**Kick-off: one-hand shears for plastic pipe**

Plumbers and heating fitters cut PE, PP, PE-X and PB pipe on site, often with one hand on the pipe. A saw needs both hands and leaves swarf in the line. We want hand-held shears that cut this pipe cleanly, held and worked in one hand.

What the product has to do:

- Cut metric pipe to ISO 161, from 16 to 50 mm outside diameter. The heaviest is PE 50 x 6.9 mm.
- Need no more than 300 N of grip, and finish the largest pipe within 20 seconds.
- Let go of a half-cut pipe with one push of the thumb of the hand that holds the tool. The push must be no longer than 30 mm.
- Be no longer than 340 mm and no heavier than 700 g, because it lives in a fitter's bag and is used overhead.
- Stay shut in the bag, with the edge covered.
- Work outdoors in rain, mud and grit, at about thirty cuts a day.

We plan 30,000 a year. This is a middle-priced tool. Cost matters, but a fitter who buys it expects it to outlast a cheap one.

We are a hand-tool maker. Fitters assemble at benches with simple fixtures, and there will be no automatic assembly line. We will pay for one set of tools for each piece, and that set has to serve the full yearly volume.

Please come back with a layout, the sizes that matter, a way to make each piece and an honest list of what still needs testing.

# The design

**What one squeeze can give**

The worst cut is the 50 x 6.9 mm pipe. I allow 1.5 kN at its centre, an estimate that needs a cutting test. The pipe's centre lies 46 mm from the blade pivot, so the blade needs 1,500 N x 46 mm = 69 N m.

A plain lever loses. At 300 N it needs 69 / 300 = 230 mm from pivot to hand. The blade reaches 73 mm forward and half a hand adds about 45 mm behind, which makes some 350 mm. The blade also has to turn 76 degrees, and at 230 mm that is an arc of 305 mm, which no hand spans. So the blade must advance in steps, with a pawl driving teeth on its tail.

**Stepping the blade round**

The moving handle turns on a pin at (44.5, -44.5) from the blade pivot and swings 23 degrees. The drive pawl's pin sits 22 mm from that hinge. With the hand 150 mm out, the thrust at the start of a squeeze is 300 x 150 / 22 = 2.0 kN. It acts 41 mm from the blade pivot, which gives 2.0 x 41 / 46 = 1.8 kN at the pipe. At the end the hinge lever has shrunk to 19 mm and the thrust rises to 2.37 kN. A hinge lever of 30 mm would feed faster, but with the same 41 mm at the blade it would leave only 1.3 kN at the pipe.

A full squeeze turns the blade 8.2 degrees. The teeth are pitched at 6.5, so each squeeze gains one tooth with 1.7 degrees to spare. From fully open to the last tooth takes 76 / 6.5, or 12 squeezes.

A second pawl holds the blade while the hand relaxes. It could have its own pin in the body, but the handle's hinge pin is already fixed there and in reach of the teeth. Using it saves a pin, a ring and two bosses.

**Letting a pipe go**

Opening the handles further could lift the pawls, but they already stand about 100 mm apart over their outer faces, 105 mm behind the hinge. Instead a 1.52 mm steel plate turns on the blade's bolt, in front of the blade. The thumb pushes its pad down through 24.5 degrees. A ramp lifts the holding pawl to 55.6 mm radius, 0.6 mm beyond the tooth tips, and a hook lifts the drive pawl by its shoulder. The blade spring then throws the blade open.

With both centred, the drive pawl's tongue ends 0.5 mm behind the plate, so that the nose works on the teeth without catching the plate's rim. At worst, side play can take up all of that gap, so the pawl needs shims or a tongue that ends further back before its press tool is ordered, and the first tools have to be tried at the end of their play.

**Blade and cradle**

The cradle has a radius of 25.5 mm and the open mouth is about 52 mm wide. The edge is a shallow V, so its point pierces the pipe before the pipe can flatten. On its last tooth the edge stands 1.5 mm beyond the cradle's face, in the slot between the body halves.

The blade is 420 stainless, 2.7 mm thick, hardened to about 54 HRC. Each side has a 4 degree bevel some 18 mm wide, which keeps the wedge slim in a thick wall. A 14 degree bevel over the last half millimetre makes the edge itself stronger.

A pin stops the open blade and a 5 mm dowel stops the shut one. If the blade is forced one tooth too far, the next full squeeze ends on the dowel. About 96 N m over 21.5 mm is 4.5 kN, or 115 MPa in double shear.

**A body that carries the pivots**

Pressed steel plates would need separate spacers, lugs and a cradle. Glass-filled nylon could form all of these, but the hinge bores see about 80 MPa at a hard squeeze, and in nylon they would slowly go oval. Two die-cast aluminium halves give cradle, hubs, lugs and handle in one form each, within the mass limit. The walls are 2.6 mm, with 3.9 mm of skin round the pivot hubs.

The bolt takes the pawl's thrust and the pipe's reaction together, about 4.8 kN at the end of a squeeze. On a 5.95 mm shank in double shear that is 86 MPa.

The moving handle is a cast channel, open at the top, whose cheeks straddle the body's lugs. A moulded elastomer grip is trapped between the halves by T-shaped lugs, so it needs no glue.

**Staying shut in the bag**

An acetal latch folds into the moving handle's channel. Swung up with the handles squeezed, its barbed hook catches a post cast between the halves. Two O-rings brake it, so it stays where it is put.

The latch holds only the handles, and a push on the thumb pad could still throw the blade open. So a horn on the moving handle's front cheek stands under the pad's stem while the handles are latched. The stem meets it after 2 mm, at 49 mm from the blade pivot. That turns the release plate 2.4 degrees, and its ramp reaches the holding pawl only at about 6.5. The push also tries to open the handles, but at 24 mm from the hinge against the latch's 167 it loads the latch with only a seventh of its force. The horn is cast with the handle and needs no move of its own. It also stops the pad, before the hook has lifted the drive pawl clear, while the handles are squeezed more than about a third of their swing, so the hand has to ease before the thumb can let a pipe go.

**Making 30,000 a year**

- Halves and moving handle: pressure die cast in A380, bores drilled or reamed, then powder coated with the running faces masked. They need draft and even walls.
- Blade: blanked from 3.04 mm strip, teeth milled, hardened, then ground. Holes stay well inside the edge.
- Pawls: stamped and folded from C45 and hardened, each in one thickness. The drive pawl's nose is milled round.
- Release plate: pierced and blanked in one stroke. It stays soft so that the pad's standoff can be clinched in.
- Bolt and pins: cold headed, hardened, ground and blackened. One pin serves three places.
- Springs: coiled from wire. Grip, pad and latch: injection moulded.

Bought parts are the screws, lock nut, standoff, retaining rings, O-rings, latch pin and dowel.

**Order at the bench**

1. Lay the front half face down on a nest that is open below the thumb pad, with the bolt in it. Add the release spring and the release plate with its standoff, screw the pad on from the front, then add the blade and the grip.
2. Press the dowel into the rear half and wind the blade spring on its hub. A ledge parks the long leg.
3. Close the body with three screws and the lock nut, then fit the stop pin.
4. Fit the drive pawl, its spring and the latch to the moving handle.
5. Put the holding pawl and its spring between the lugs, slide the handle over and pin it.

**Check against the brief**

- Pipe of 16 to 50 mm: met on size, with 2 mm of room at the mouth and the edge 1.5 mm past the cradle. Whether all four plastics cut cleanly is to be tested; if not, the bevels must change.
- 300 N of grip: to be tested. The tool gives 1.8 kN or more against an estimated 1.5 kN.
- 20 seconds: to be tested. Twelve squeezes at one a second take 12.
- Thumb release: met on travel, 21 mm at the pad's screw and under 26 mm at its outer end, of the 30 mm allowed. The hand has to ease its squeeze first. Whether the thumb can lift a holding pawl that is still loaded, and whether the spring frees a blade that a half-cut pipe pinches, is to be tested. If not, the plate needs a gentler ramp or the blade a stronger spring. The pad sits above the hinge, 150 mm ahead of the hand's centre, so it may also have to move back into the thumb's reach.
- Length: met, 73 + 44.5 + 189 = about 306 mm with the blade open, against 340 mm.
- Mass: met at about 600 g against 700 g, to be confirmed on the scales.
- Shut and covered: to be tested. The edge is covered once the blade has been pumped home, as its tip then lies more than 1 mm inside the jaw's outline. The latch holds the handles, and the horn stops the release plate at 2.4 degrees, short of the 6.5 or so at which it reaches the holding pawl. Whether the latch and the horn hold in a bag, knocks on the pad included, is to be tested.
- Rain, mud and grit: to be tested. Nothing is sealed; pivots and teeth rely on grease. The springs are bare steel and need stainless wire if they rust.
- Thirty cuts a day: not yet met by the drive pawl's tongue (see below), otherwise to be tested. The pins run unbushed in cast bores, at up to 2,370 / (2 x 2.65 x 5) = 89 MPa. Bores that wear will need bushes. Only a life test can show whether the tool outlasts a cheap one.
- Worked in one hand: to be tested, because of the reach over the open handles and forward to the thumb pad.
- One set of tools for each piece, and simple fixtures: to be confirmed with the toolmaker and in a pilot run.
- Middle price: not costed; pieces and tools have to be priced before release.

Weak spots, all still open:

- The drive pawl's tongue is the most highly stressed place, at an estimated 1,300 to 1,400 MPa against a yield of about 1,450. It could yield at 300 x 1,450 / 1,400 = 311 N of grip, and up to 360 squeezes a day could crack it sooner. Its root needs a stronger section, worked out for fatigue and a hard grip, before the pawl's press tool is ordered. The model still has the weak root.
- A dry release plate may not spring back by itself; the next squeeze pushes it home. If it sticks in trials, it needs a stronger spring.
- After the blade has been forced a tooth too far, the handles shut only once the release has been pressed.
- A blade change means opening the body. The hand-tool maker has yet to say whether this and the point above will do.
- The handle's hinge and the latch's O-rings need a slave pin at assembly.
- The open handles are a wide reach for a small hand. If it can't close them, the moving handle has to start nearer the grip, with a shorter stroke.

design.py (build123d, millimetres) builds the pieces and their assembly, and ends with product, the parts list, where each made piece names the folder of its shop programs. Its other words: bodies: what moves as one, the first standing still; joins: how the copies of a body hold; joints: a tree, each at 0 in the pose drawn; stops: copies that meet at the end of a range; followers: pushed along until they touch; springs: their two ends; order: each copy with the way it comes from, and how far; show: about six seconds of the product at work; stands: false if it is held, hung or bolted down; prop: only held or worked on; yearly: how many are made in a year; spec: the ratings, loads, sizes and flows of such a product.

FILE: design.py
"""Ratcheting shears for plastic pipe to 50 mm.

The tool is drawn flat: X along the open handle, Y up, Z across, the blade pivot at the origin.
An outline is a list of corners (x, y, corner radius, radius of the side that follows).
"""
from math import acos, asin, atan2, cos, degrees, hypot, radians, sin, tan

from build123d import *


def polar(radius, angle, about=(0, 0)):
    return about[0] + radius * cos(radians(angle)), about[1] + radius * sin(radians(angle))


# Pivots and strokes
PIVOT_HEIGHT = 73.5
HINGE = (44.5, -44.5)
STOP_PIN = (13, -24.5)
DOWEL, STUD = (21.5, 0), polar(16, -35)  # stop of the shut blade, anchor of the hub springs
BLADE_OPEN, BLADE_SHUT, HANDLE_SHUT, HANDLE_LOCKED, RELEASE_DOWN, LATCH_UP = -24, 61, 23, 22.5, -24.5, -80

# Pipe: the cradle takes metric pipe to ISO 161, here PE 50 x 6.9
PIPE_D, PIPE_WALL, PIPE_FRONT, PIPE_BACK = 50, 6.9, 55, 54
CRADLE, CRADLE_R = (-31, -33.5), 25.5
PIPE = polar(CRADLE_R - PIPE_D / 2, -90, CRADLE)

# Body halves
HALF = 11  # half the body's width
WALL, BODY_DRAFT, CORE_DRAFT, BOSS_DRAFT = 2.6, 1.5, 3.5, 2
HEAD_CENTRE, HEAD_R, JAW_CENTRE, JAW_R = (44, -11.2), 60, (-3, 0.5), 74.3
EDGE_ROUND, CROWNS = 1, [(HEAD_CENTRE, HEAD_R, 76, 114, 5.5), (JAW_CENTRE, JAW_R, -130, 69, 3.5)]  # centre, radius, from, through, blend
CRADLE_TOP = polar(CRADLE_R, 20, CRADLE)
GATE_LAND = 5.5  # degrees each way of a flat under the jaw where the gate is trimmed
SEAT_RISE = 31.5
SEAT = [(55, 41.5, 0), (106, 41.5, 170), (*polar(85, SEAT_RISE, (106, 41.5)), 0)]  # for the grip
BODY = [(*polar(CRADLE_R, -116, CRADLE), 2), (*polar(JAW_R, -123.5, JAW_CENTRE), 3, JAW_R),
        (*polar(JAW_R, -90 - GATE_LAND, JAW_CENTRE), 20), (*polar(JAW_R, GATE_LAND - 90, JAW_CENTRE), 20, JAW_R), (31.5, -65.3, 20), (56.5, -55, 12),
        (56.5, -37.5, 9), (45, -32, 1), (34, 2.7, 6), (35.3, 9.3, 4), (46, 15.5, 8), (52.5, 16.4, 3), (56, 10.5, 2),
        (189.5, 71.5, 2.5), (*SEAT[2][:2], 1.8), SEAT[1], (*SEAT[0][:2], 0.5), (*polar(HEAD_R, 79.5, HEAD_CENTRE), 1.8, HEAD_R),
        (*polar(24.5, 110, CRADLE_TOP), 14), (*CRADLE_TOP, 0, -CRADLE_R)]
LUG_OUT, LUG_IN = 7.6, 5
SHOULDER = [(31.5, -70, 0), (30.4, -60.5, 3), (37, -39.3, 3), (42.9, -34.8, 2), (47, -28, 0), (70, -28, 0), (70, -70, 0)]
SLOT, RECESS = 1.5, 3  # half the blade's slot; room for the release plate and the spring's leg
BLADE_ROOM = [(-80, -75, 0), (-10.5, -80, 0), (*polar(56.5, -90), 2, 56.5), (*polar(56.5, -50), 0), (66, -30, 0), (62, 21, 0),
              (*polar(55.8, 22), 0, 55.8), (*polar(55.8, 59), 0), (28, 60, 0), (-80, 60, 0)]
PLATE_ROOM = [(-10, -10, 6), (16, -30, 3), (30, -37, 3), (66, -30, 0), (66, 19, 0), (48, 21, 5), (6, 26, 5), (-10, 8, 5)]
LEG_ROOM = [(2.1, 12.8, 0), (-12.6, 34.7, 0), (-30, 30, 0), (-30, -8, 0), (-9.5, 1, 0), (-7, 9, 0)]  # its first side is the ledge that parks the blade spring
PAWL_ROOM = [(34.5, -70, 0), (35.5, -50, 5), (39.6, -39, 5), (44.3, -16, 0), (70, -16, 0), (70, -70, 0)]  # its front wall stops the holding pawl
HUB_D, HUB_FLOOR, STUD_D, BOSS_D = 15, 7.1, 5, 8  # the skin is thicker round the pivot hub
UNDER_HEAD, UNDER_JAW, UNDER_CRADLE = HEAD_R - WALL, JAW_R - WALL, -CRADLE_R - WALL
HUB_POCKET = [(-12.9, -1.5, 11), (-7.5, -16, 3), (21, -16, 3), (23.5, 10, 3), (3.8, 29.2, 2, UNDER_HEAD)]
POCKETS = [  # cored rooms between rim and ribs
    [(5.5, 30.6, 2), (25, 11.8, 2), (33, 11.8, 2), (38, 14.6, 2), (38, 45.7, 2, UNDER_HEAD)],
    [(40, 15.8, 2), (45, 18.6, 4), (54.5, 19.2, 4), (58.3, 15, 2), (68, 19.4, 2), (68, 38.9, 2), (52.3, 38.9, 2), (52.3, 45.4, 2), (40, 45.9, 2)],
    [(70, 20.3, 2), (98, 33, 2), (94.5, 42.5, 2, -172), (70, 39.3, 2)],
    [(100, 33.9, 2), (124, 44.8, 2), (121, 50.4, 2, -172), (96.5, 43, 2)],
    [(126, 45.7, 2), (152, 57.4, 2), (148.7, 64.4, 2, -172), (123, 51.2, 2)],
    [(162.5, 56, 2), (189.2, 67.6, 2), (177.6, 82.3, 2), (157, 69.6, 2)],
    [(23, -16, 2), (37, -16, 2), (31.3, 2.3, 5), (32, 10, 2), (25.5, 10, 2)],
    [(-3, -37, 2), (12, -37, 2), (12, -18, 2), (-6.5, -18, 2, UNDER_CRADLE)],
    [(14, -37, 2), (35, -37, 2), (38.5, -31, 3), (37.6, -18, 2), (14, -18, 2)],
    [(-10, -52.3, 2), (30.2, -52.3, 2), (34.2, -39, 2), (-3.3, -39, 2, UNDER_CRADLE)],
    [(3.5, -70.9, 2, UNDER_JAW), (16, -68.5, 2), (16, -54.3, 2), (3.5, -54.3, 2)],
    [(18, -68, 2), (28, -63.7, 2), (29.6, -54.3, 2), (18, -54.3, 2)],
    [(-32, -65, 1.4, UNDER_JAW), (1.5, -71, 2), (1.5, -54.3, 2), (-12, -54.3, 2, UNDER_CRADLE), (-32, -61.6, 1.4)]]
SCREWS = [(17, -61), (69, 29.5), (154.5, 63.3)]
SCREW_D, SCREW_L, SCREW_SEAT, SCREW_CLEAR, SCREW_WELL, WELL_BOSS_D, TAP_DEPTH = 4, 14, 7.7, 4.5, 8.5, 15, 7.5
SPOT_D, SPOT_DEPTH = 7.7, 0.3
LABEL_CENTRE, LABEL_RADII, LABEL_FROM, LABEL_TO = (39.5, -10), (36, 45.5), 80, 149
ARROW = [(0, 0), (-4.2, 2.6), (-4.2, 1.1), (-12, 1.1), (-12, -1.1), (-4.2, -1.1), (-4.2, -2.6)]
ARROWS = [((32.4, -11.6), -74), ((170.8, 68.6), 203)]
BEAD_POINT, BEAD_R, BEAD_W, RELIEF, RELIEF_DRAFT = (22.5, -52), CRADLE_R + 2.3, 1.6, 0.5, 35
BEAD_ENDS = (5, -75)

# Blade
BLADE_T = 2.7
BEVELS = [(0.12, 4), (0.02, 14)]  # each side's two grinds: height at the edge, angle
EDGE = [(-67.3, -27.6), (-38.5, -23), (-6.4, -6.5)]
TOOTH_TIP, TOOTH_ROOT, GULLET_R, TOOTH_PITCH, LAST_FLANK, TEETH = 55, 51.5, 1.25, 6.5, -74.8, 15  # the last flank ends the tail
STROKES, FEED = 8, 8.2  # squeezes from here to the last tooth; degrees that a full squeeze turns the blade
BLADE_BACK = [(*polar(TOOTH_TIP, 22), 0, 56), (13, 46.1, 0), (-14.3, 50.9, 50), (-71.8, -6.5, 12), (-71.8, -12.5, 3)]
BLADE_NOTCH = [(-2.2, -15.5, 10), (3.5, -23.7, 1.5), (8.9, -23, 1.2), (7.6, -18, 4), (13, -6, 10), (14, 12.5, 3), (24.9, 12.5, 4),
               (24.3, -21, 6), (27, -33, 8), (*polar(47, LAST_FLANK), 1.5)]  # its spur meets the dowel, its back the stop pin
SPRING_HOLE, SPRING_HOLE_D = polar(28.5, 138), 5.5

# Release plate and thumb pad
PLATE_T, PLATE_Z = 1.52, 1.42  # 16 gauge sheet
PAD_SCREW, PAD_PEG, PLATE_HOOK = (47.1, 12.3), (41.3, 9.3), polar(18, 60)
PLATE = [(-8.5, -8.5, 8), (23, -14.6, 4), (39, -19.5, 6),
         (49.7, -15.3, 5), (*polar(55.6, -11), 10, 55.6),  # ramp and dwell for the holding pawl; the drive pawl's nose stays behind them
         (55.5, 3.8, 0.5), (58, 3.8, 0.5), (58, 2, 0.5), (59.3, 2, 0.6), (61.9, 9.5, 6), (63.1, 15, 2),  # the hook's back is the drive pawl's ramp, straight
         (49, 18.5, 5), (7, 22, 5), (-8.5, 6, 8)]
PLATE_SLOT, PLATE_SLOT_W = (DOWEL, polar(DOWEL[0], -RELEASE_DOWN)), 7  # clears the dowel
PAD = [(37.2, 4.6, 1.5), (58.8, 11.3, 4), (57, 18.5, 3, 34), (35, 9, 1.5)]
PAD_CORE = [(38.2, 6.8, 0.8), (56.5, 12.5, 2), (55.5, 16.6, 1.5, 32), (37.3, 8.6, 0.8)]
PAD_UNDER, PAD_TOP, PAD_WALL, STEM_D, PEG_D, HOOK_D = 12, 17, 2, 6.6, 3, 2.4
PAD_SCREW_D, PAD_SCREW_L, PAD_SEAT = 2.5, 8, 15.8
STANDOFF_D, STANDOFF_L = 4.2, 10  # self-clinching

# Moving handle, from its hinge
HANDLE_TOP, HANDLE_HALF, HANDLE_INSIDE, HANDLE_DRAFT, CHANNEL_DRAFT, FLOOR = 34.5, 11.3, 8.9, 0.75, 1.3, 3.4
PAWL_PIN, LATCH_PIN = (20.5, 8), (171, 30.3)
BELLY = [(-20, -15.5, 0), (19, -15.5, 48), (62, 14.5, 85), (120, 19.5, 260), (184.5, 10, 0)]
HANDLE_TAIL, BELLY_ROUND, TAIL_ROUND = 189, 5.5, 3.5
CHEEK = [(7.35, HANDLE_TOP, 0), (5.1, 8.5, 1.6), (-4.6, 6.3, 5), (-11, -6, 2), (-12.8, -13.5, 0)]  # its first side stops the squeeze
CHIN = [(40, -25, 0), (12, -16, 0), (0, -14.5, 0)]
FLOOR_START = 12.5
TAB_X, TAB_W, TAB_H = 157.7, 9.4, 6.6
SCALLOP, SCALLOP_R, SCALLOP_DEPTH = (TAB_X, HANDLE_TOP + 1), 80, 0.8
HORN = [(8, HANDLE_TOP - 1.5, 0), (21, HANDLE_TOP + 11.5, 2), (27, HANDLE_TOP + 11.5, 1.5), (28, HANDLE_TOP - 1.5, 0)]  # its slope lifts a pad that has stayed down
HORN_SIDES = [(9, 30), (11.2, 30), (11, 50), (9.2, 50)]  # across the handle, within the front cheek and under the pad

# Pins
PIN_HOLE, PIN_D, PIN_HEAD_D, PIN_HEAD_H, PIN_GRIP, PIN_END = 5, 4.95, 7.3, 1.5, 22.4, 2.2
CLIP_GROOVE, CLIP_D, CLIP_T = 4, 9, 0.7  # DIN 6799
BOLT_HOLE, BOLT_D, BOLT_AF, BOLT_HEAD_H, BOLT_SEAT, BOLT_SHANK, BOLT_L, BOLT_THREAD = 6, 5.95, 8, 2.8, 8, 15.5, 26, 5
BOLT_PITCH, BOLT_BLANK, BOLT_RUNOUT, BOLT_HEAD = 0.8, 4.48, 17.5, [(1.6, BOLT_HEAD_H, 8), (4.7, BOLT_HEAD_H - 0.8), (4.7, 0)]  # its head is domed
LATCH_PIN_D, LATCH_PIN_L, LATCH_PIN_FIT = 4, 22, 0.03
DOWEL_D, DOWEL_L, DOWEL_Z, DOWEL_DEPTH, DOWEL_FITS = 5, 16, -9, 7.5, (0.03, -0.02)  # ISO 8734, free in the front half and tight in the rear
PLATE_HOLES = [((0, 0), BOLT_HOLE + 0.1), (PAD_SCREW, STANDOFF_D), (PAD_PEG, PEG_D), (PLATE_HOOK, HOOK_D)]

# Pawls, along the web from their pins
DRIVE = dict(t=2.28, bend=3.45, half=7.95, eye=5.4, offset=13.3, start=5, shoulder=15, tip=24.3)  # the hook lifts its shoulder
HOLD = dict(t=1.21, bend=1.9, half=LUG_IN - 0.2, eye=5, offset=6.9, start=9, shoulder=22.8, tip=22.8)
PAWL_HOLE, TONGUE_EDGE, TONGUE_NECK, TONGUE_ROOT_R = 5.1, 0.9, 0, 4
NOSE_R, NOSE_FROM = DRIVE["t"] / 2, -2.2  # across the blade the drive pawl's nose is round, and beds in the gullets
NOSE = (DRIVE["tip"] - NOSE_R, -DRIVE["offset"] - NOSE_R)
DRIVE_ANGLE, HOLD_ANGLE, DRIVE_LIFT, DRIVE_SEAT, HOLD_LIFT, HOLD_STOP = 147.5, 97.6, -46, 2.5, -9, 1.5

# Springs
HUB_COIL, ANCHOR_LEG, FLOOR_LEG, SPRING_BEND, COIL_GAP = 9, 13, 18, 1.3, 0.03
DRIVE_LEG, HOLD_LEG = -9, -21  # headings of the legs on the handle's floor
BLADE_LEG_Z, RELEASE_LEG_Z = -2.1, 3.65

# Grip
GRIP_TOP = [(55, 49.5, 0), (110.5, 49.5, 150), (163, 85.5, 80), (177, 94.5, 8), (186, 70, 0)]
GRIP_HALF, GRIP_ROUND, DIMPLES, DIMPLE_START, DIMPLE_PITCH, DIMPLE_L = 10.8, 7.5, 20, 5.5, 6.2, 2.8
DIMPLE_ROWS = [(3.4, 2.6, 0.9), (9.6, 3.6, 3.9)]  # from the middle, width, depth under the crown
GRIP_LUGS, LUG_L, LUG_NECK, LUG_HEAD = (0.05, 0.2, 0.41, 0.62, 0.9), 10, 2.6, 6.6  # along the seat
GROOVE_Z, GROOVE_W = LUG_HEAD / 2 + 0.2, 3  # outside the lugs' heads, so that their steel draws past

# Latch, from its pin
LATCH_HALF, LATCH_POST, POST_D, LATCH_WALL, LATCH_SLIDE = 7.5, (-3.9, 23.85), 3.6, 2, 15
LATCH = [(4.2, -4.2, 4), (4.2, 4.4, 4), (-19.3, 4.4, 0.9), (-19.8, -1.1, 2), (-26.2, -2, 1.8),
         (-26.2, 1.9, 1.2), (-25.2, 2.7, 0.5), (-25.2, 4.4, 0.7),  # the barb passes the post only while the handles are squeezed
         (-29, 4.4, 1.8), (-28.7, -4.5, 3)]
TAB_RIBS, TAB_RIB_PITCH = 4, 1.6
RING_CORD, RING_GAP = 1.6, 1.3  # O-rings, squeezed against the handle's walls, brake the latch


def outline(corners):
    """The face inside a list of corners."""
    with BuildSketch() as sketch:
        with BuildLine():
            for a, b in zip(corners, corners[1:] + corners[:1]):
                RadiusArc(a[:2], b[:2], -a[3]) if len(a) > 3 else Line(a[:2], b[:2])
        make_face()
        for x, y, radius, *_ in corners:
            if radius:
                fillet(sketch.vertices().sort_by_distance((x, y, 0))[0], radius)
    face = sketch.face()
    return face if face.normal_at().Z > 0 else -face


def drafted(face, height, angle):
    """A prism on a face, with sides that lean in by the angle."""
    with BuildPart() as prism:
        extrude(face, height, dir=(0, 0, 1))
        draft(prism.faces().filter_by(Axis.Z, reverse=True), Plane.XY.offset(face.center().Z), angle)
    return prism.part


def path(corners):
    """An open line with rounded corners."""
    with BuildLine() as line:
        FilletPolyline([c[:2] for c in corners], radius=[c[2] for c in corners[1:-1]])
    return line.wire()


def on_handle(point, angle=0):
    """Where a point of the moving handle lies at a given squeeze."""
    return polar(hypot(*point), degrees(atan2(point[1], point[0])) + angle, HINGE)


DRIVE_PIN, LATCH_HINGE = on_handle(PAWL_PIN), on_handle(LATCH_PIN)
POST = on_handle((LATCH_PIN[0] + LATCH_POST[0], LATCH_PIN[1] + LATCH_POST[1]), HANDLE_LOCKED)
UP = (Align.CENTER, Align.CENTER, Align.MIN)


def along(line, at):
    """A place on a line in the XY plane, with X along the line."""
    return Location(line @ at, degrees(atan2((line % at).Y, (line % at).X)))


def turned(*profile):
    """A round piece from its half section (radius, z)."""
    with BuildPart() as piece:
        with BuildSketch(Plane.XZ):
            add(outline([(0, profile[0][1], 0), *[(*p, 0)[:3] for p in profile], (0, profile[-1][1], 0)]))
        revolve(axis=Axis.Z)
    return piece.part


def boss(at, d, top=0, floor=HALF - WALL):
    """A drafted boss with a rounded foot, on a half's floor."""
    foot = d / 2 + (floor - top) * tan(radians(BOSS_DRAFT))
    return Pos(at) * turned((d / 2, top), (foot, floor - 0.2, 0.8), (foot + 1.5, floor + 0.3))


def half_outside(front):
    """A body half's outer form, with the seam at Z = 0 and the face at Z = HALF."""
    arrow = drafted(outline([(*p, 0) for p in ARROW]), RELIEF, RELIEF_DRAFT)
    with BuildPart() as half:
        add(drafted(outline(BODY), HALF, BODY_DRAFT))
        fillet(half.faces().sort_by(Axis.Z)[-1].edges(), EDGE_ROUND)
        # Head and jaw are rounded over more broadly
        for centre, radius, start, arc, blend in CROWNS:
            with BuildSketch(Plane(centre, x_dir=polar(1, start), z_dir=polar(1, start - 90))):
                add(outline([(radius - blend, HALF + 0.1, 0, -1.05 * blend), (radius, HALF - blend, 0), (radius + 2, HALF + 2, 0)]))
            revolve(axis=Axis(centre, (0, 0, 1)), revolution_arc=arc, mode=Mode.SUBTRACT)
        # Step down to the lug that carries the moving handle
        add(drafted(Pos(Z=LUG_OUT) * outline(SHOULDER), HALF, -CORE_DRAFT), mode=Mode.SUBTRACT)
        # Pointed bead beside the cradle
        rim = Pos(CRADLE) * Edge.make_circle(BEAD_R, start_angle=-100, end_angle=10)
        for line in (rim, *[Edge.make_line(BEAD_POINT, polar(BEAD_R, end, CRADLE)) for end in BEAD_ENDS]):
            with BuildSketch(Plane.XY.offset(HALF)):
                SlotArc(line, BEAD_W + 0.1 * (line is rim))
            extrude(amount=RELIEF, taper=RELIEF_DRAFT)
        if front:
            # Arrows of release and latch
            with Locations([Location((*at, HALF), angle) for at, angle in ARROWS]):
                add(arrow)
            # Recesses for the stop pin's head, the label and the pivot's hexagon
            with Locations((*STOP_PIN, HALF - SPOT_DEPTH)):
                Cone(SPOT_D / 2, SPOT_D / 2 + 0.1, SPOT_DEPTH, align=UP, mode=Mode.SUBTRACT)
            inner, outer = LABEL_RADII
            label = [(*polar(inner, LABEL_FROM, LABEL_CENTRE), 0), (*polar(outer, LABEL_FROM, LABEL_CENTRE), 0, outer),
                     (*polar(outer, LABEL_TO, LABEL_CENTRE), 0), (*polar(inner, LABEL_TO, LABEL_CENTRE), 0, -inner)]
            add(drafted(Pos(Z=HALF - RELIEF) * outline(label), RELIEF, -RELIEF_DRAFT), mode=Mode.SUBTRACT)
            with BuildSketch(Plane.XY.offset(BOLT_SEAT)):
                RegularPolygon(BOLT_AF / 2 + 0.15, 6, major_radius=False)
            extrude(amount=HALF - BOLT_SEAT, taper=-CORE_DRAFT, mode=Mode.SUBTRACT)
        else:
            # Seat for the stop pin's ring and wells for the screw heads
            with Locations((*STOP_PIN, HALF)):
                Cone(CLIP_D / 2 + 0.6, CLIP_D / 2 + 0.4, SPOT_DEPTH, align=UP)
            with Locations([(*at, SCREW_SEAT) for at in SCREWS]):
                Cone(SCREW_WELL / 2, SCREW_WELL / 2 + 0.3, HALF + RELIEF - SCREW_SEAT, align=UP, mode=Mode.SUBTRACT)
    return half.part


def half_inside(front):
    """All that is cored out of a half from the seam."""
    bosses = [boss((0, 0), HUB_D, floor=HUB_FLOOR), boss(STUD, STUD_D, floor=HUB_FLOOR), boss(POST, POST_D)]
    bosses += [boss(at, PIN_HOLE + 2 * WALL) for at in (STOP_PIN, DOWEL)] + [boss(at, BOSS_D) for at in SCREWS]
    if not front:
        bosses += [boss(at, WELL_BOSS_D, SCREW_SEAT - WALL) for at in SCREWS]
    with BuildPart() as inside:
        for rooms, depth in (([HUB_POCKET], HUB_FLOOR), (POCKETS, HALF - WALL)):
            add([drafted(outline(room), depth, CORE_DRAFT) for room in rooms])
            fillet(inside.edges().group_by(Axis.Z)[-1], 0.8)
        for each in bosses:
            add(each, mode=Mode.SUBTRACT)
        for room, depth in ((BLADE_ROOM, SLOT), (PLATE_ROOM if front else LEG_ROOM, RECESS), (PAWL_ROOM, LUG_IN)):
            add(drafted(outline(room), depth, CORE_DRAFT))
        with BuildSketch():
            with Locations([along(path(SEAT), at) for at in GRIP_LUGS]):
                Rectangle(LUG_L + 0.2, 3 * WALL)
        extrude(amount=LUG_NECK / 2, taper=CORE_DRAFT)
    return inside.part


def make_half(front):
    with BuildPart() as half:
        add(half_outside(front))
        add(half_inside(front), mode=Mode.SUBTRACT)
        Hole(BOLT_HOLE / 2)
        with Locations(HINGE, STOP_PIN):
            Hole(PIN_HOLE / 2)
        with Locations(DOWEL):
            Hole((DOWEL_D + DOWEL_FITS[not front]) / 2, DOWEL_DEPTH if front else None)
        if front:
            with Locations(SCREWS):
                Hole(SCREW_D / 2, TAP_DEPTH)
        else:
            with Locations(SCREWS):
                Hole(SCREW_CLEAR / 2)
    return half.part


def make_front_half():
    return make_half(True)


def make_rear_half():
    return mirror(make_half(False), Plane.XY)

def blade_corners(stock=0):
    """Edge, notch, teeth and back; the blank has stock on its teeth."""
    teeth, root, tip = [], TOOTH_ROOT + 2 * stock, TOOTH_TIP + 2 * stock
    for k in range(TEETH):
        flank = LAST_FLANK + k * TOOTH_PITCH - degrees(stock / tip)
        teeth += [(*polar(root, flank), GULLET_R), (*polar(tip, flank), 0.5), (*polar(tip, flank + 1), 1)]
    return [*[(*p, 0) for p in EDGE], *BLADE_NOTCH, *teeth[1:], *BLADE_BACK]


def make_blade():
    with BuildPart() as blade:
        extrude(outline(blade_corners()), BLADE_T / 2, both=True)
        Hole(BOLT_HOLE / 2)
        with Locations(SPRING_HOLE):
            Hole(SPRING_HOLE_D / 2)
        tip, point, heel = map(Vector, EDGE)
        edge = Wire.make_polygon([tip + (tip - point) * 0.3, point, heel], close=False)
        for z, angle in BEVELS:
            for side in (1, -1):
                with BuildSketch(Plane(edge @ 0, x_dir=(edge % 0).rotate(Axis.Z, 90), z_dir=edge % 0)):
                    reach = (BLADE_T - z) / tan(radians(angle))
                    Polygon(*[(-1, side * (z - tan(radians(angle)))), (reach, side * BLADE_T), (-1, side * BLADE_T)][::side], align=None)
                sweep(path=edge, transition=Transition.RIGHT, mode=Mode.SUBTRACT)
    return blade.part


def make_release_plate():
    with BuildPart() as plate:
        extrude(outline(PLATE), PLATE_T)
        for at, d in PLATE_HOLES:
            with Locations(at):
                Hole(d / 2)
        with BuildSketch():
            SlotArc(Edge.make_line(*PLATE_SLOT), PLATE_SLOT_W)
        extrude(amount=PLATE_T, mode=Mode.SUBTRACT)
    return plate.part

def make_thumb_pad():
    foot, roof = PLATE_Z + PLATE_T, PAD_TOP - PAD_WALL
    with BuildPart() as pad:
        add(drafted(Pos(Z=PAD_UNDER) * outline(PAD), PAD_TOP - PAD_UNDER, 1))
        fillet(pad.faces().sort_by(Axis.Z)[-1].edges(), 1.2)
        add(drafted(Pos(Z=PAD_UNDER) * outline(PAD_CORE), roof - PAD_UNDER, 1), mode=Mode.SUBTRACT)
        fillet(pad.edges().filter_by_position(Axis.Z, roof - 0.01, roof + 0.01), 0.5)
        # Stem, rib and peg that stand on the release plate
        with BuildSketch(Plane.XY.offset(foot)) as stem:
            with Locations(PAD_SCREW):
                Circle(STEM_D / 2)
            with Locations(PAD_PEG):
                Circle(PEG_D / 2 + 0.1)
            SlotArc(Edge.make_line(PAD_SCREW, PAD_PEG), 0.6 * PAD_WALL)
        add(drafted(stem.face().moved(Pos(Z=foot - stem.face().center().Z)), roof - foot, -1))
        with Locations((*PAD_PEG, foot)):
            Cylinder(PEG_D / 2 - 0.1, 1.2, align=(Align.CENTER, Align.CENTER, Align.MAX))
        with Locations((*PAD_SCREW, PAD_TOP)):
            Hole(PAD_SCREW_D, PAD_TOP - PAD_SEAT)
        with Locations((*PAD_SCREW, foot)):
            Cone(PAD_SCREW_D / 2 + 0.25, PAD_SCREW_D / 2 + 0.1, PAD_SEAT - foot, align=UP, mode=Mode.SUBTRACT)
            Cone(STANDOFF_D / 2 + 0.2, STANDOFF_D / 2 + 0.1, STANDOFF_L - PLATE_T + 0.3, align=UP, mode=Mode.SUBTRACT)
    return pad.part


def wedge(half, lean, end):
    """A bar along the handle, up to X = end, whose sides lean in from the top."""
    low = half - 60 * tan(radians(lean))
    with BuildPart() as bar:
        with BuildSketch(Plane.ZY.offset(-end)):
            Polygon((-low, HANDLE_TOP - 60), (low, HANDLE_TOP - 60), (half, HANDLE_TOP), (-half, HANDLE_TOP), align=None)
        extrude(amount=end + 30)
    return bar.part


def trough(half, lean, belly, tail, rounding):
    """A wedge that is cut to the belly line and rounded along it."""
    with BuildPart() as bar:
        extrude(outline([*belly, (tail, HANDLE_TOP, 0), (belly[0][0], HANDLE_TOP, 0)]), HANDLE_HALF + 1, both=True)
        add(wedge(half, lean, tail + 1), mode=Mode.INTERSECT)
        sides = bar.faces().filter_by(lambda f: abs(f.normal_at().Z) > 0.9)
        fillet([e for f in sides for e in f.edges() if abs((e % 0.5).X) > 0.5 and e.center().Y < HANDLE_TOP - 1], rounding)
    return bar.part


def above_handle():
    """What lies over the handle's rim, its cheeks' noses and the notches for the latch's tabs."""
    left, right, foot = TAB_X - TAB_W / 2, TAB_X + TAB_W / 2, HANDLE_TOP - TAB_H
    notch = [(left - 1.2, HANDLE_TOP, 1), (left - 0.2, foot, 2), (right + 0.2, foot, 2), (right + 1.4, HANDLE_TOP, 1)]
    return outline([(-30, CHEEK[-1][1], 0), *CHEEK[::-1], *notch, (210, HANDLE_TOP, 0), (210, 55, 0), (-30, 55, 0)])


def handle_outside():
    with BuildPart() as handle:
        add(trough(HANDLE_HALF, HANDLE_DRAFT, BELLY, HANDLE_TAIL, BELLY_ROUND))
        fillet([e for e in handle.faces().sort_by(Axis.X)[-1].edges() if e.center().Y < HANDLE_TOP - 1], TAIL_ROUND)
        extrude(above_handle(), HANDLE_HALF + 1, both=True, mode=Mode.SUBTRACT)
        extrude(outline([(-30, CHEEK[-1][1], 0), (-30, -25, 0), *CHIN, CHEEK[-1]]), HANDLE_HALF + 1, both=True, mode=Mode.SUBTRACT)
        # Scallops for finger and thumb round the latch's tabs
        with Locations([(*SCALLOP, side * (HANDLE_HALF + SCALLOP_R - SCALLOP_DEPTH)) for side in (1, -1)]):
            Sphere(SCALLOP_R, rotation=(90, 0, 0), mode=Mode.SUBTRACT)
    return handle.part


def handle_inside():
    """The channel, open at the front for the body's lugs."""
    floor = [(min(x, BELLY[-1][0] - FLOOR), y + FLOOR, r) for x, y, r in BELLY]
    with BuildPart() as inside:
        add(trough(HANDLE_INSIDE, CHANNEL_DRAFT, floor, HANDLE_TAIL - FLOOR, BELLY_ROUND - FLOOR))
        fillet([e for e in inside.faces().sort_by(Axis.X)[-1].edges() if e.center().Y < HANDLE_TOP - 1], 1.2)
        add(wedge(HANDLE_INSIDE, CHANNEL_DRAFT, FLOOR_START))
    return inside.part


def pad_horn():
    """The horn that stops the thumb pad's stem while the handles are shut."""
    with BuildPart() as horn:
        extrude(outline(HORN), HANDLE_HALF)
        with BuildSketch(Plane.ZY):
            Polygon(*HORN_SIDES, align=None)
        extrude(amount=40, both=True, mode=Mode.INTERSECT)
    return horn.part


def make_handle():
    with BuildPart() as handle:
        add(handle_outside())
        add(handle_inside(), mode=Mode.SUBTRACT)
        add(pad_horn())
        with Locations((0, 0), PAWL_PIN):
            Hole(PIN_HOLE / 2)
        with Locations(LATCH_PIN):
            Hole((LATCH_PIN_D - LATCH_PIN_FIT) / 2)
    return handle.part


def tangent(point, radius, side):
    """Where a line from the point touches a circle about the origin."""
    return polar(radius, degrees(atan2(point[1], point[0]) + side * acos(radius / hypot(*point))))


def pawl_leg(eye, root, start, end):
    """A leg's outline: from the end of its bend round the eye."""
    front, back = (end, root + 2.5), (start, root + 1.8)
    with BuildSketch() as leg:
        add(outline([(start, root, 0), (end, root, 0), (*front, 1.5), (*tangent(front, eye, 1), 0), (*tangent(back, eye, -1), 0), (*back, 1.3)]))
        Circle(eye)
    return leg.face()


def tongue_cut(flat, shoulder, tip):
    """What is cut from the web's front, so that the tongue passes behind the release plate."""
    return [(shoulder, flat + 7, 0), (shoulder, TONGUE_NECK, TONGUE_ROOT_R), (tip - 2, TONGUE_EDGE, 6), (tip + 1, TONGUE_EDGE, 0), (tip + 1, flat + 7, 0)]


def make_pawl(t, bend, half, eye, offset, start, shoulder, tip):
    root = bend - offset
    with BuildPart() as pawl:
        with BuildSketch(Plane.YZ.offset(start)):
            with Locations((root, 0)):
                RectangleRounded(2 * (bend + t) + 0.01, 2 * half, bend + t)
                RectangleRounded(2 * bend + 0.01, 2 * (half - t), bend, mode=Mode.SUBTRACT)
                Rectangle(half, 2 * half, align=(Align.MIN, Align.CENTER), mode=Mode.SUBTRACT)
        extrude(amount=tip - start)
        for z, end in ((-half, tip), (half - t, shoulder)):
            extrude(Pos(Z=z) * pawl_leg(eye, root, start, end), t, dir=(0, 0, 1))
        if tip > shoulder:
            extrude(Plane.XZ * outline(tongue_cut(half - t - bend, shoulder, tip)), tip, both=True, mode=Mode.SUBTRACT)
        Hole(PAWL_HOLE / 2)
    return pawl.part


def make_drive_pawl():
    with BuildPart() as pawl:
        add(make_pawl(**DRIVE))
        with BuildSketch(Pos(*NOSE, NOSE_FROM)):
            Rectangle(2 * NOSE_R, 3 * NOSE_R, align=(Align.MIN, Align.CENTER))
            Circle(NOSE_R, mode=Mode.SUBTRACT)
        extrude(amount=DRIVE["half"], mode=Mode.SUBTRACT)
    return pawl.part


def make_holding_pawl():
    return make_pawl(**HOLD)


def leg_to(point, clear):
    """Heading and length of a spring's leg that leaves its coil anticlockwise; the point lies `clear` beside the coil's centre."""
    reach = hypot(*point)
    return degrees(atan2(point[1], point[0]) + asin(clear / reach)), (reach**2 - clear**2) ** 0.5


def hub_spring(hole, hole_d, side, wire, coils, tip, free):
    """A spring round the pivot hub, from the stud to a hole; with side -1 it lies upside down and turns the other way."""
    x, y = polar((hole_d - wire) / 2, degrees(atan2(hole[1], hole[0])) - side * 90, hole)
    anchor = leg_to((STUD[0], side * STUD[1]), -(HUB_COIL + wire / 2 + STUD_D / 2 + 0.23))[0]
    heading, length = leg_to((x, side * y), HUB_COIL)
    return dict(wire=wire, radius=HUB_COIL, pitch=wire + COIL_GAP, heading=heading, wrap=(heading - anchor - 180) % 360 + 360 * coils,
                legs=(ANCHOR_LEG, length), tip=tip, free=free)


def pawl_spring(pawl, angle, floor, wire, radius, coils, free):
    """A spring on a pawl's pin, from the back edge of its web, which the leg laps by 4, to the handle's floor."""
    heading, length = leg_to((pawl["start"], -pawl["offset"] - pawl["t"]), -radius - wire / 2)
    return dict(wire=wire, radius=radius, pitch=wire + COIL_GAP, heading=floor, wrap=360 * coils + 180 - (angle + heading - floor),
                legs=(round(length + 4, 1), FLOOR_LEG), tip=0, free=free)


BLADE_SPRING = hub_spring(SPRING_HOLE, SPRING_HOLE_D, 1, wire=1, coils=4, tip=6.5, free=90)
RELEASE_SPRING = hub_spring(PLATE_HOOK, HOOK_D, -1, wire=1.1, coils=2, tip=2.15, free=65)
PAWL_SPRING = pawl_spring(DRIVE, DRIVE_ANGLE, DRIVE_LEG, wire=1.2, radius=3.7, coils=7, free=50)
HOLD_SPRING = pawl_spring(HOLD, HOLD_ANGLE, HOLD_LEG, wire=1.1, radius=4, coils=4, free=38)


def spring_line(wire, radius, pitch, heading, wrap, legs, tip, free):
    """The wire's centre line: first leg, coil, second leg at Z = 0, bent tip."""
    start, height = heading - 90 - wrap, pitch * wrap / 360
    first, last = polar(radius, start), polar(radius, heading - 90)
    with BuildLine() as line:
        Line((*polar(legs[0], start - 90, first), -height), (*first, -height))
        add(Rot(Z=start) * Edge.make_helix(pitch, height, radius, (0, 0, -height)))
        end = polar(legs[1], heading, last)
        FilletPolyline(last, end, (*end, tip), radius=SPRING_BEND) if tip else Line(last, end)
    return Wire(line.edges())


def make_spring(sizes):
    line = spring_line(**sizes)
    with BuildPart() as spring:
        with BuildSketch(Plane(line @ 0, z_dir=line % 0)):
            Circle(sizes["wire"] / 2)
        sweep(path=line)
    return spring.part


def make_blade_spring():
    return make_spring(BLADE_SPRING)


def make_release_spring():
    return make_spring(RELEASE_SPRING)


def make_pawl_spring():
    return make_spring(PAWL_SPRING)


def make_holding_spring():
    return make_spring(HOLD_SPRING)


def under_grip():
    """What lies under the grip's seat."""
    return outline([(40, SEAT[0][1], 0), SEAT[1], (*polar(25, SEAT_RISE, SEAT[2]), 0), (200, 0, 0), (40, 0, 0)])


def grip_grooves():
    """Two grooves that core the grip from below."""
    with BuildPart() as grooves:
        with BuildSketch(Plane.XY.offset(GROOVE_Z), Plane.XY.offset(-GROOVE_Z - GROOVE_W)):
            add(Pos(0, 4.8) * under_grip())
            Polygon((62, 30), (184, 60), (172, 95), (57, 50), align=None, mode=Mode.INTERSECT)
        extrude(amount=GROOVE_W)
    return grooves.part


def make_grip():
    crown = path(GRIP_TOP)
    with BuildPart() as grip:
        extrude(outline([*GRIP_TOP, (SEAT[0][0], 10, 0)]), GRIP_HALF, both=True)
        fillet([e for e in grip.edges() if crown.distance_to(Vector(e.position_at(0.5).X, e.position_at(0.5).Y)) < 0.01 and abs(e.center().Z) > 1], GRIP_ROUND)
        extrude(under_grip(), HALF, both=True, mode=Mode.SUBTRACT)
        add(grip_grooves(), mode=Mode.SUBTRACT)
        # Four rows of dimples
        with Locations([along(crown, (DIMPLE_START + k * DIMPLE_PITCH) / crown.length) for k in range(DIMPLES)]):
            for z, width, depth in DIMPLE_ROWS:
                with Locations((0, 0, z), (0, 0, -z)):
                    Box(DIMPLE_L, 2 * depth, width, mode=Mode.SUBTRACT)
        # Lugs that the halves trap
        with Locations([along(path(SEAT), at) for at in GRIP_LUGS]):
            Box(LUG_L, 2 * WALL + 1, LUG_NECK)
            with Locations((0, -WALL - 1.4)):
                Box(LUG_L, 2, LUG_HEAD)
    return grip.part


def latch_blank():
    """The latch's outer form."""
    middle, foot = TAB_X - LATCH_PIN[0], HANDLE_TOP - TAB_H - LATCH_PIN[1]
    left, right, top = middle - TAB_W / 2, middle + TAB_W / 2, LATCH[1][1]
    with BuildPart() as latch:
        add(drafted(outline(LATCH), LATCH_HALF, 0.5))
        add(drafted(outline([(left, foot, 2), (right, foot, 2), (right, top + 0.2, 0.5), (left, top + 0.2, 0.5)]), HANDLE_HALF - 0.4, 0.5))
        with BuildSketch(Plane.XY.offset(HANDLE_HALF - 0.4)):
            with Locations((middle, (foot + top) / 2 + 0.2)), GridLocations(0, TAB_RIB_PITCH, 1, TAB_RIBS):
                SlotOverall(TAB_W - 1.6, 1.4)
        extrude(amount=0.6, taper=40)
        Cone(LATCH_PIN_D / 2 + 0.1, LATCH_PIN_D / 2 + 0.2, LATCH_HALF, align=UP, mode=Mode.SUBTRACT)
        mirror(about=Plane.XY)
    return latch.part


def latch_core():
    """The room under the latch."""
    with BuildPart() as core:
        with BuildSketch(Plane.ZX.offset(-LATCH_SLIDE)):
            with Locations((0, -10.5)):
                Rectangle(2 * (LATCH_HALF - LATCH_WALL), 13)
            with Locations((0, TAB_X - LATCH_PIN[0])):
                Rectangle(2 * (HANDLE_HALF - LATCH_WALL - 0.4), TAB_W - 2 * LATCH_WALL)
        extrude(amount=LATCH_SLIDE + LATCH[1][1] - LATCH_WALL)
        draft(core.faces().filter_by(Axis.Y, reverse=True), Plane.ZX, 1)
        fillet(core.faces().sort_by(Axis.Y)[-1].edges(), 0.6)
    return core.part


def make_latch():
    with BuildPart() as latch:
        add(latch_blank())
        add(latch_core(), mode=Mode.SUBTRACT)
    return latch.part


def make_pin():
    r, groove, end = PIN_D / 2, -PIN_GRIP - CLIP_T - 0.05, -PIN_GRIP - PIN_END
    return turned((PIN_HEAD_D / 2, PIN_HEAD_H, 0.6), (PIN_HEAD_D / 2, 0), (r, 0), (r, -PIN_GRIP), (CLIP_GROOVE / 2, -PIN_GRIP),
                  (CLIP_GROOVE / 2, groove), (r, groove), (r, end, 0.4))


def make_pivot_bolt():
    r, thread, neck = BOLT_D / 2, BOLT_THREAD / 2, BOLT_BLANK / 2
    with BuildPart() as bolt:
        add(turned(*BOLT_HEAD, (r, 0), (r, -BOLT_SHANK), (neck, -BOLT_SHANK - 1.1), (neck, -BOLT_RUNOUT), (thread, -BOLT_RUNOUT),
                   (thread, 0.5 - BOLT_L), (thread - 0.5, -BOLT_L)))
        with BuildSketch():
            RegularPolygon(BOLT_AF / 2, 6, major_radius=False)
        extrude(amount=BOLT_L, both=True, mode=Mode.INTERSECT)
    return bolt.part


def make_lock_nut():
    with BuildPart() as nut:
        add(turned((3.2, 6.2), (3.75, 4.7), (4, 4.7), (4.7, 4.2), (4.7, 0.5), (4, 0)))
        with BuildSketch():
            RegularPolygon(BOLT_AF / 2, 6, major_radius=False)
        extrude(amount=7, mode=Mode.INTERSECT)
        Hole(BOLT_THREAD / 2)
    return nut.part


def make_body_screw():
    with BuildPart() as screw:
        add(turned((2.45, 3.1), (4, 1.4, 1), (4, 0), (SCREW_D / 2, 0), (SCREW_D / 2, -SCREW_L)))
        with Locations((0, 0, 3.1)):
            Box(4, 0.9, 4, mode=Mode.SUBTRACT)
            Box(0.9, 4, 4, mode=Mode.SUBTRACT)
    return screw.part


def make_pad_screw():
    with BuildPart() as screw:
        add(turned((1.2, 1.4, 2), (2.35, 0.4), (2.35, 0), (PAD_SCREW_D / 2, 0), (PAD_SCREW_D / 2, -PAD_SCREW_L)))
        with BuildSketch(Plane.XY.offset(0.4)):
            RegularPolygon(0.75, 6, major_radius=False)
        extrude(amount=1, mode=Mode.SUBTRACT)
    return screw.part


def make_retaining_ring():
    with BuildPart() as clip:
        with BuildSketch():
            Circle(CLIP_D / 2)
            Circle(CLIP_GROOVE / 2, mode=Mode.SUBTRACT)
            Polygon((0, 0), (1.2, -1.6), (5, -2.4), (5, 2.4), (1.2, 1.6), align=None, mode=Mode.SUBTRACT)
        extrude(amount=CLIP_T)
    return clip.part


def make_standoff():
    with BuildPart() as standoff:
        Cylinder(STANDOFF_D / 2, STANDOFF_L, align=UP)
        Hole(PAD_SCREW_D / 2)
    return standoff.part


def make_o_ring():
    with BuildPart() as ring:
        Torus((LATCH_PIN_D + RING_CORD) / 2, RING_CORD / 2)
    return ring.part


def make_latch_pin():
    return turned((LATCH_PIN_D / 2 - 0.4, LATCH_PIN_L), (LATCH_PIN_D / 2, LATCH_PIN_L - 0.4), (LATCH_PIN_D / 2, 0.4), (LATCH_PIN_D / 2 - 0.4, 0))


def make_dowel():
    return turned((DOWEL_D / 2, DOWEL_L, 0.4), (DOWEL_D / 2, 0.8), (DOWEL_D / 2 - 0.2, 0))


def make_pipe():
    with BuildPart() as pipe:
        with BuildSketch(Plane.XY.offset(-PIPE_BACK)):
            Circle(PIPE_D / 2)
            Circle(PIPE_D / 2 - PIPE_WALL, mode=Mode.SUBTRACT)
        extrude(amount=PIPE_BACK + PIPE_FRONT)
        extrude(Pos(-Vector(PIPE)) * outline([*[(x, y - 0.1, 0) for x, y in EDGE], (0, 10, 0), (-70, 10, 0)]), SLOT, both=True, mode=Mode.SUBTRACT)
    return pipe.part


TOOL = Location((0, 0, PIVOT_HEIGHT), (90, 0, 0))
FLIP = Rot(X=180)
PINS = [(*HINGE, PIN_GRIP / 2), (*DRIVE_PIN, PIN_GRIP / 2), (*STOP_PIN, HALF - SPOT_DEPTH)]
PAWL_SPRING_AT, HOLD_SPRING_AT = (Pos(*at, sizes["pitch"] * sizes["wrap"] / 720) for at, sizes in ((DRIVE_PIN, PAWL_SPRING), (HINGE, HOLD_SPRING)))
BLADE_SPRING_AT, RELEASE_SPRING_AT = Pos(Z=BLADE_LEG_Z), Pos(Z=RELEASE_LEG_Z) * FLIP

if __name__ == "__main__":
    pin, clip, screw, ring = make_pin(), make_retaining_ring(), make_body_screw(), make_o_ring()
    assembly = Compound(children=[
        TOOL * make_front_half(),  # Front half-1
        TOOL * make_rear_half(),  # Rear half-1
        *[TOOL * Pos(*at, -SCREW_SEAT) * FLIP * screw for at in SCREWS],  # Body screw
        TOOL * Pos(*DOWEL, DOWEL_Z) * make_dowel(),  # Dowel-1
        TOOL * make_grip(),  # Grip-1
        TOOL * make_blade(),  # Blade-1
        TOOL * BLADE_SPRING_AT * make_blade_spring(),  # Blade spring-1
        TOOL * Pos(Z=BOLT_SEAT) * make_pivot_bolt(),  # Pivot bolt-1
        TOOL * Pos(Z=-HALF) * FLIP * make_lock_nut(),  # Lock nut-1
        TOOL * Pos(Z=PLATE_Z) * make_release_plate(),  # Release plate-1
        TOOL * Pos(*PAD_SCREW, PLATE_Z) * make_standoff(),  # Standoff-1
        TOOL * RELEASE_SPRING_AT * make_release_spring(),  # Release spring-1
        TOOL * make_thumb_pad(),  # Thumb pad-1
        TOOL * Pos(*PAD_SCREW, PAD_SEAT) * make_pad_screw(),  # Pad screw-1
        TOOL * Pos(HINGE) * make_handle(),  # Handle-1
        TOOL * Location(DRIVE_PIN, DRIVE_ANGLE) * make_drive_pawl(),  # Drive pawl-1
        TOOL * Location(HINGE, HOLD_ANGLE) * make_holding_pawl(),  # Holding pawl-1
        TOOL * PAWL_SPRING_AT * make_pawl_spring(),  # Pawl spring-1
        TOOL * HOLD_SPRING_AT * make_holding_spring(),  # Holding spring-1
        *[TOOL * Pos(at) * pin for at in PINS],  # Pin
        *[TOOL * Pos(x, y, z - PIN_GRIP - CLIP_T) * clip for x, y, z in PINS],  # Retaining ring
        TOOL * Pos(LATCH_HINGE) * make_latch(),  # Latch-1
        *[TOOL * Pos(*LATCH_HINGE, side * (LATCH_HALF + RING_GAP / 2)) * ring for side in (1, -1)],  # O-ring
        TOOL * Pos(*LATCH_HINGE, -LATCH_PIN_L / 2) * make_latch_pin(),  # Latch pin-1
        TOOL * Pos(PIPE) * make_pipe(),  # Pipe-1
    ])


def at(point):
    """A point of the flat tool in the product's frame."""
    return list((TOOL * Pos(point)).position)


def way(angle):
    return [cos(radians(angle)), 0, sin(radians(angle))]


def hinge(name, on, point, span, **more):
    return {"name": name, "type": "hinge", "on": on, "moves": name, "at": at(point), "axis": FRONT, "range": span, **more}


def spring(copy, place, sizes, first, second):
    line = place * spring_line(**sizes)
    return {"copy": copy, "from": [first, at(line @ 0)], "to": [second, at(line @ 1)]}


def squeeze(k):
    """One stroke: the drive pawl feeds the blade, which then settles on the holding pawl."""
    return ({"move": {"handle": HANDLE_SHUT, "blade": k * TOOTH_PITCH + FEED}, "seconds": 0.3},
            {"move": {"handle": 0, "blade": (k + 1) * TOOTH_PITCH}, "seconds": 0.2})


def put(copies, side, travel=40):
    return {"put": copies.split(", "), "from": side, "travel": travel}


FRONT, BACK, RED, BLACK = [0, -1, 0], [0, 1, 0], "#e8301f paint", "blackened steel"
product = {
    "name": "Ratcheting plastic pipe shears, 50 mm",
    "yearly": 30000,

    "pieces": {
        "Front half": {"folder": "front_half", "material": "aluminium A380", "finish": RED},
        "Rear half": {"folder": "rear_half", "material": "aluminium A380", "finish": RED},
        "Handle": {"folder": "handle", "material": "aluminium A380", "finish": RED},
        "Blade": {"folder": "blade", "material": "stainless steel 420", "finish": "stainless steel"},
        "Release plate": {"folder": "release_plate", "material": "mild steel S235", "finish": BLACK},
        "Drive pawl": {"folder": "drive_pawl", "material": "steel C45", "finish": BLACK},
        "Holding pawl": {"folder": "holding_pawl", "material": "steel C45", "finish": BLACK},
        "Pivot bolt": {"folder": "pivot_bolt", "material": "bolt steel 23MnB4", "finish": BLACK,
                       "threads": [{"male": True, "d": BOLT_THREAD, "pitch": BOLT_PITCH, "from": [0, 0, -BOLT_RUNOUT], "to": [0, 0, -BOLT_L]}]},
        "Pin": {"folder": "pin", "material": "alloy steel 42CrMo4", "finish": BLACK},
        "Blade spring": {"folder": "blade_spring", "material": "spring steel", "finish": "steel"},
        "Release spring": {"folder": "release_spring", "material": "spring steel", "finish": "steel"},
        "Pawl spring": {"folder": "pawl_spring", "material": "spring steel", "finish": "steel"},
        "Holding spring": {"folder": "holding_spring", "material": "spring steel", "finish": "steel"},
        "Grip": {"folder": "grip", "material": "TPE", "finish": "black rubber"},
        "Thumb pad": {"folder": "thumb_pad", "material": "PA6", "finish": "black plastic"},
        "Latch": {"folder": "latch", "material": "acetal (POM)", "finish": "black plastic"},
        "Body screw": {"bought": f"ISO7045 M{SCREW_D}x{SCREW_L}", "finish": BLACK},  # body and pad screws have a locking patch
        "Pad screw": {"bought": f"ISO7380 M{PAD_SCREW_D}x{PAD_SCREW_L}", "finish": BLACK},
        "Standoff": {"bought": f"STANDOFF M{PAD_SCREW_D}x{STANDOFF_L}", "finish": "zinc steel"},
        "Lock nut": {"bought": f"ISO10511 M{BOLT_THREAD}", "finish": BLACK},  # sets the blade's side play, and is not drawn tight
        "O-ring": {"bought": f"ORING {LATCH_PIN_D}x{RING_CORD}", "material": "rubber NBR", "finish": "black rubber"},
        "Retaining ring": {"bought": f"DIN6799 {CLIP_GROOVE}", "finish": BLACK},
        "Latch pin": {"bought": f"ISO2338 {LATCH_PIN_D}x{LATCH_PIN_L}", "finish": BLACK},
        "Dowel": {"bought": f"hardened dowel pin {DOWEL_D} m6 x {DOWEL_L}, steel, ISO 8734", "material": "hardened steel, 60 HRC", "finish": "ground steel", "grams": 2.47},
        "Pipe": {"bought": "PE pipe 50 x 6.9", "material": "HDPE", "finish": "black plastic", "prop": True},
    },
    "bodies": {
        "body": ["Front half-1"],
        "blade": ["Blade-1"],
        "release": ["Release plate-1", "Standoff-1", "Thumb pad-1", "Pad screw-1"],
        "handle": ["Handle-1", "Pin-2", "Retaining ring-2", "Latch pin-1", "O-ring-1", "O-ring-2"],
        "drive pawl": ["Drive pawl-1"],
        "holding pawl": ["Holding pawl-1"],
        "latch": ["Latch-1"],
    },
    "joins": [["Latch pin-1", "Handle-1", "press"], ["Standoff-1", "Release plate-1", "press"], ["Dowel-1", "Rear half-1", "press"]],
    "joints": [
        # The last tooth holds the edge beyond the cradle; a further squeeze ends short of the dowel
        hinge("blade", "body", (0, 0), [BLADE_OPEN, BLADE_SHUT], holds_by=["Holding pawl-1", "Blade-1"]),
        hinge("release", "body", (0, 0), [RELEASE_DOWN, 0]),
        hinge("handle", "body", HINGE, [0, HANDLE_SHUT]),
        # The pawls' ranges are what teeth and release plate give them in use
        hinge("drive pawl", "handle", DRIVE_PIN, [DRIVE_LIFT, DRIVE_SEAT]),
        hinge("holding pawl", "body", HINGE, [HOLD_LIFT, HOLD_STOP]),
        # With the handle open the latch also swings, and further, as it misses its post
        hinge("latch", "handle", LATCH_HINGE, [LATCH_UP, 0], after={"handle": HANDLE_SHUT}, holds_by=["O-ring-1", "Latch-1"]),
    ],
    "stops": [
        {"joint": "blade", "at": BLADE_OPEN, "between": ["Blade-1", "Pin-3"]},
        {"joint": "blade", "at": BLADE_SHUT, "between": ["Blade-1", "Dowel-1"]},
        {"joint": "release", "at": 0, "between": ["Thumb pad-1", "Front half-1"]},
        {"joint": "release", "at": RELEASE_DOWN, "between": ["Release plate-1", "Pin-3"]},
        {"joint": "handle", "at": 0, "between": ["Handle-1", "Front half-1"]},
        {"joint": "handle", "at": HANDLE_SHUT, "between": ["Handle-1", "Front half-1"]},
        {"joint": "holding pawl", "at": HOLD_STOP, "between": ["Holding pawl-1", "Front half-1"]},
        {"joint": "latch", "at": 0, "between": ["Latch-1", "Handle-1"]},
        {"joint": "latch", "at": LATCH_UP, "between": ["Latch-1", "Front half-1"]},
    ],
    "followers": [{"joint": pawl.lower(), "between": [f"{pawl}-1", "Blade-1", "Release plate-1"], "toward": 1} for pawl in ("Drive pawl", "Holding pawl")],
    "springs": [
        spring("Blade spring-1", BLADE_SPRING_AT, BLADE_SPRING, "body", "blade"),
        spring("Release spring-1", RELEASE_SPRING_AT, RELEASE_SPRING, "body", "release"),
        spring("Pawl spring-1", PAWL_SPRING_AT, PAWL_SPRING, "drive pawl", "handle"),
        spring("Holding spring-1", HOLD_SPRING_AT, HOLD_SPRING, "holding pawl", "handle"),
    ],
    # Springs go in as they sit; the fitter winds each onto its seat
    "order": [
        {"put": ["Front half-1"]},
        put("Pivot bolt-1", FRONT), put("Release spring-1", BACK),
        {"group": "cam", "steps": [{"put": ["Release plate-1"]}, put("Standoff-1", BACK)]},
        put("@cam", BACK), put("Thumb pad-1", FRONT), put("Pad screw-1", FRONT),
        put("Blade-1", BACK), put("Grip-1", BACK),
        # The blade spring is wound in the open rear half and parked on its ledge; the blade, turned right open, takes its tip
        {"group": "cover", "steps": [{"put": ["Rear half-1"]}, put("Dowel-1", FRONT), put("Blade spring-1", FRONT)]},
        put("@cover", BACK), put("Body screw-1, Body screw-2, Body screw-3, Lock nut-1", BACK),
        put("Pin-3", FRONT), put("Retaining ring-3", way(180), 15),
        put("Holding pawl-1", way(-28)), put("Holding spring-1", way(-45)),
        {"group": "lever", "steps": [
            {"put": ["Handle-1"]},
            put("Pawl spring-1", way(90)), put("Drive pawl-1", way(125), 60), put("Pin-2", FRONT), put("Retaining ring-2", way(180), 15),
            put("Latch-1", way(90)), put("O-ring-1, O-ring-2", way(90)), put("Latch pin-1", FRONT)]},
        put("@lever", way(-25), 60), put("Pin-1", FRONT), put("Retaining ring-1", way(180), 15),
        put("Pipe-1", BACK, 80),  # the user lays the work in through the open mouth, before the blade cuts in
    ],
    "show": [
        *[step for k in range(STROKES) for step in squeeze(k)],
        squeeze(STROKES)[0], {"move": {"latch": LATCH_UP}, "seconds": 0.4},
        {"move": {"handle": HANDLE_LOCKED}, "seconds": 0.2}, {"move": {"handle": HANDLE_SHUT}, "seconds": 0.2}, {"move": {"latch": 0}, "seconds": 0.3},
        {"move": {"handle": 0, "blade": STROKES * TOOTH_PITCH}, "seconds": 0.3},
        {"move": {"release": RELEASE_DOWN}, "seconds": 0.4}, {"move": {"blade": BLADE_OPEN}, "seconds": 0.4}, {"move": {"release": 0}, "seconds": 0.3},
    ],
    "spec": {"size": [305, None, 164], "grams": 600, "loads": [{"joint": "handle", "newtons": 300}]},
    "stands": False,
}
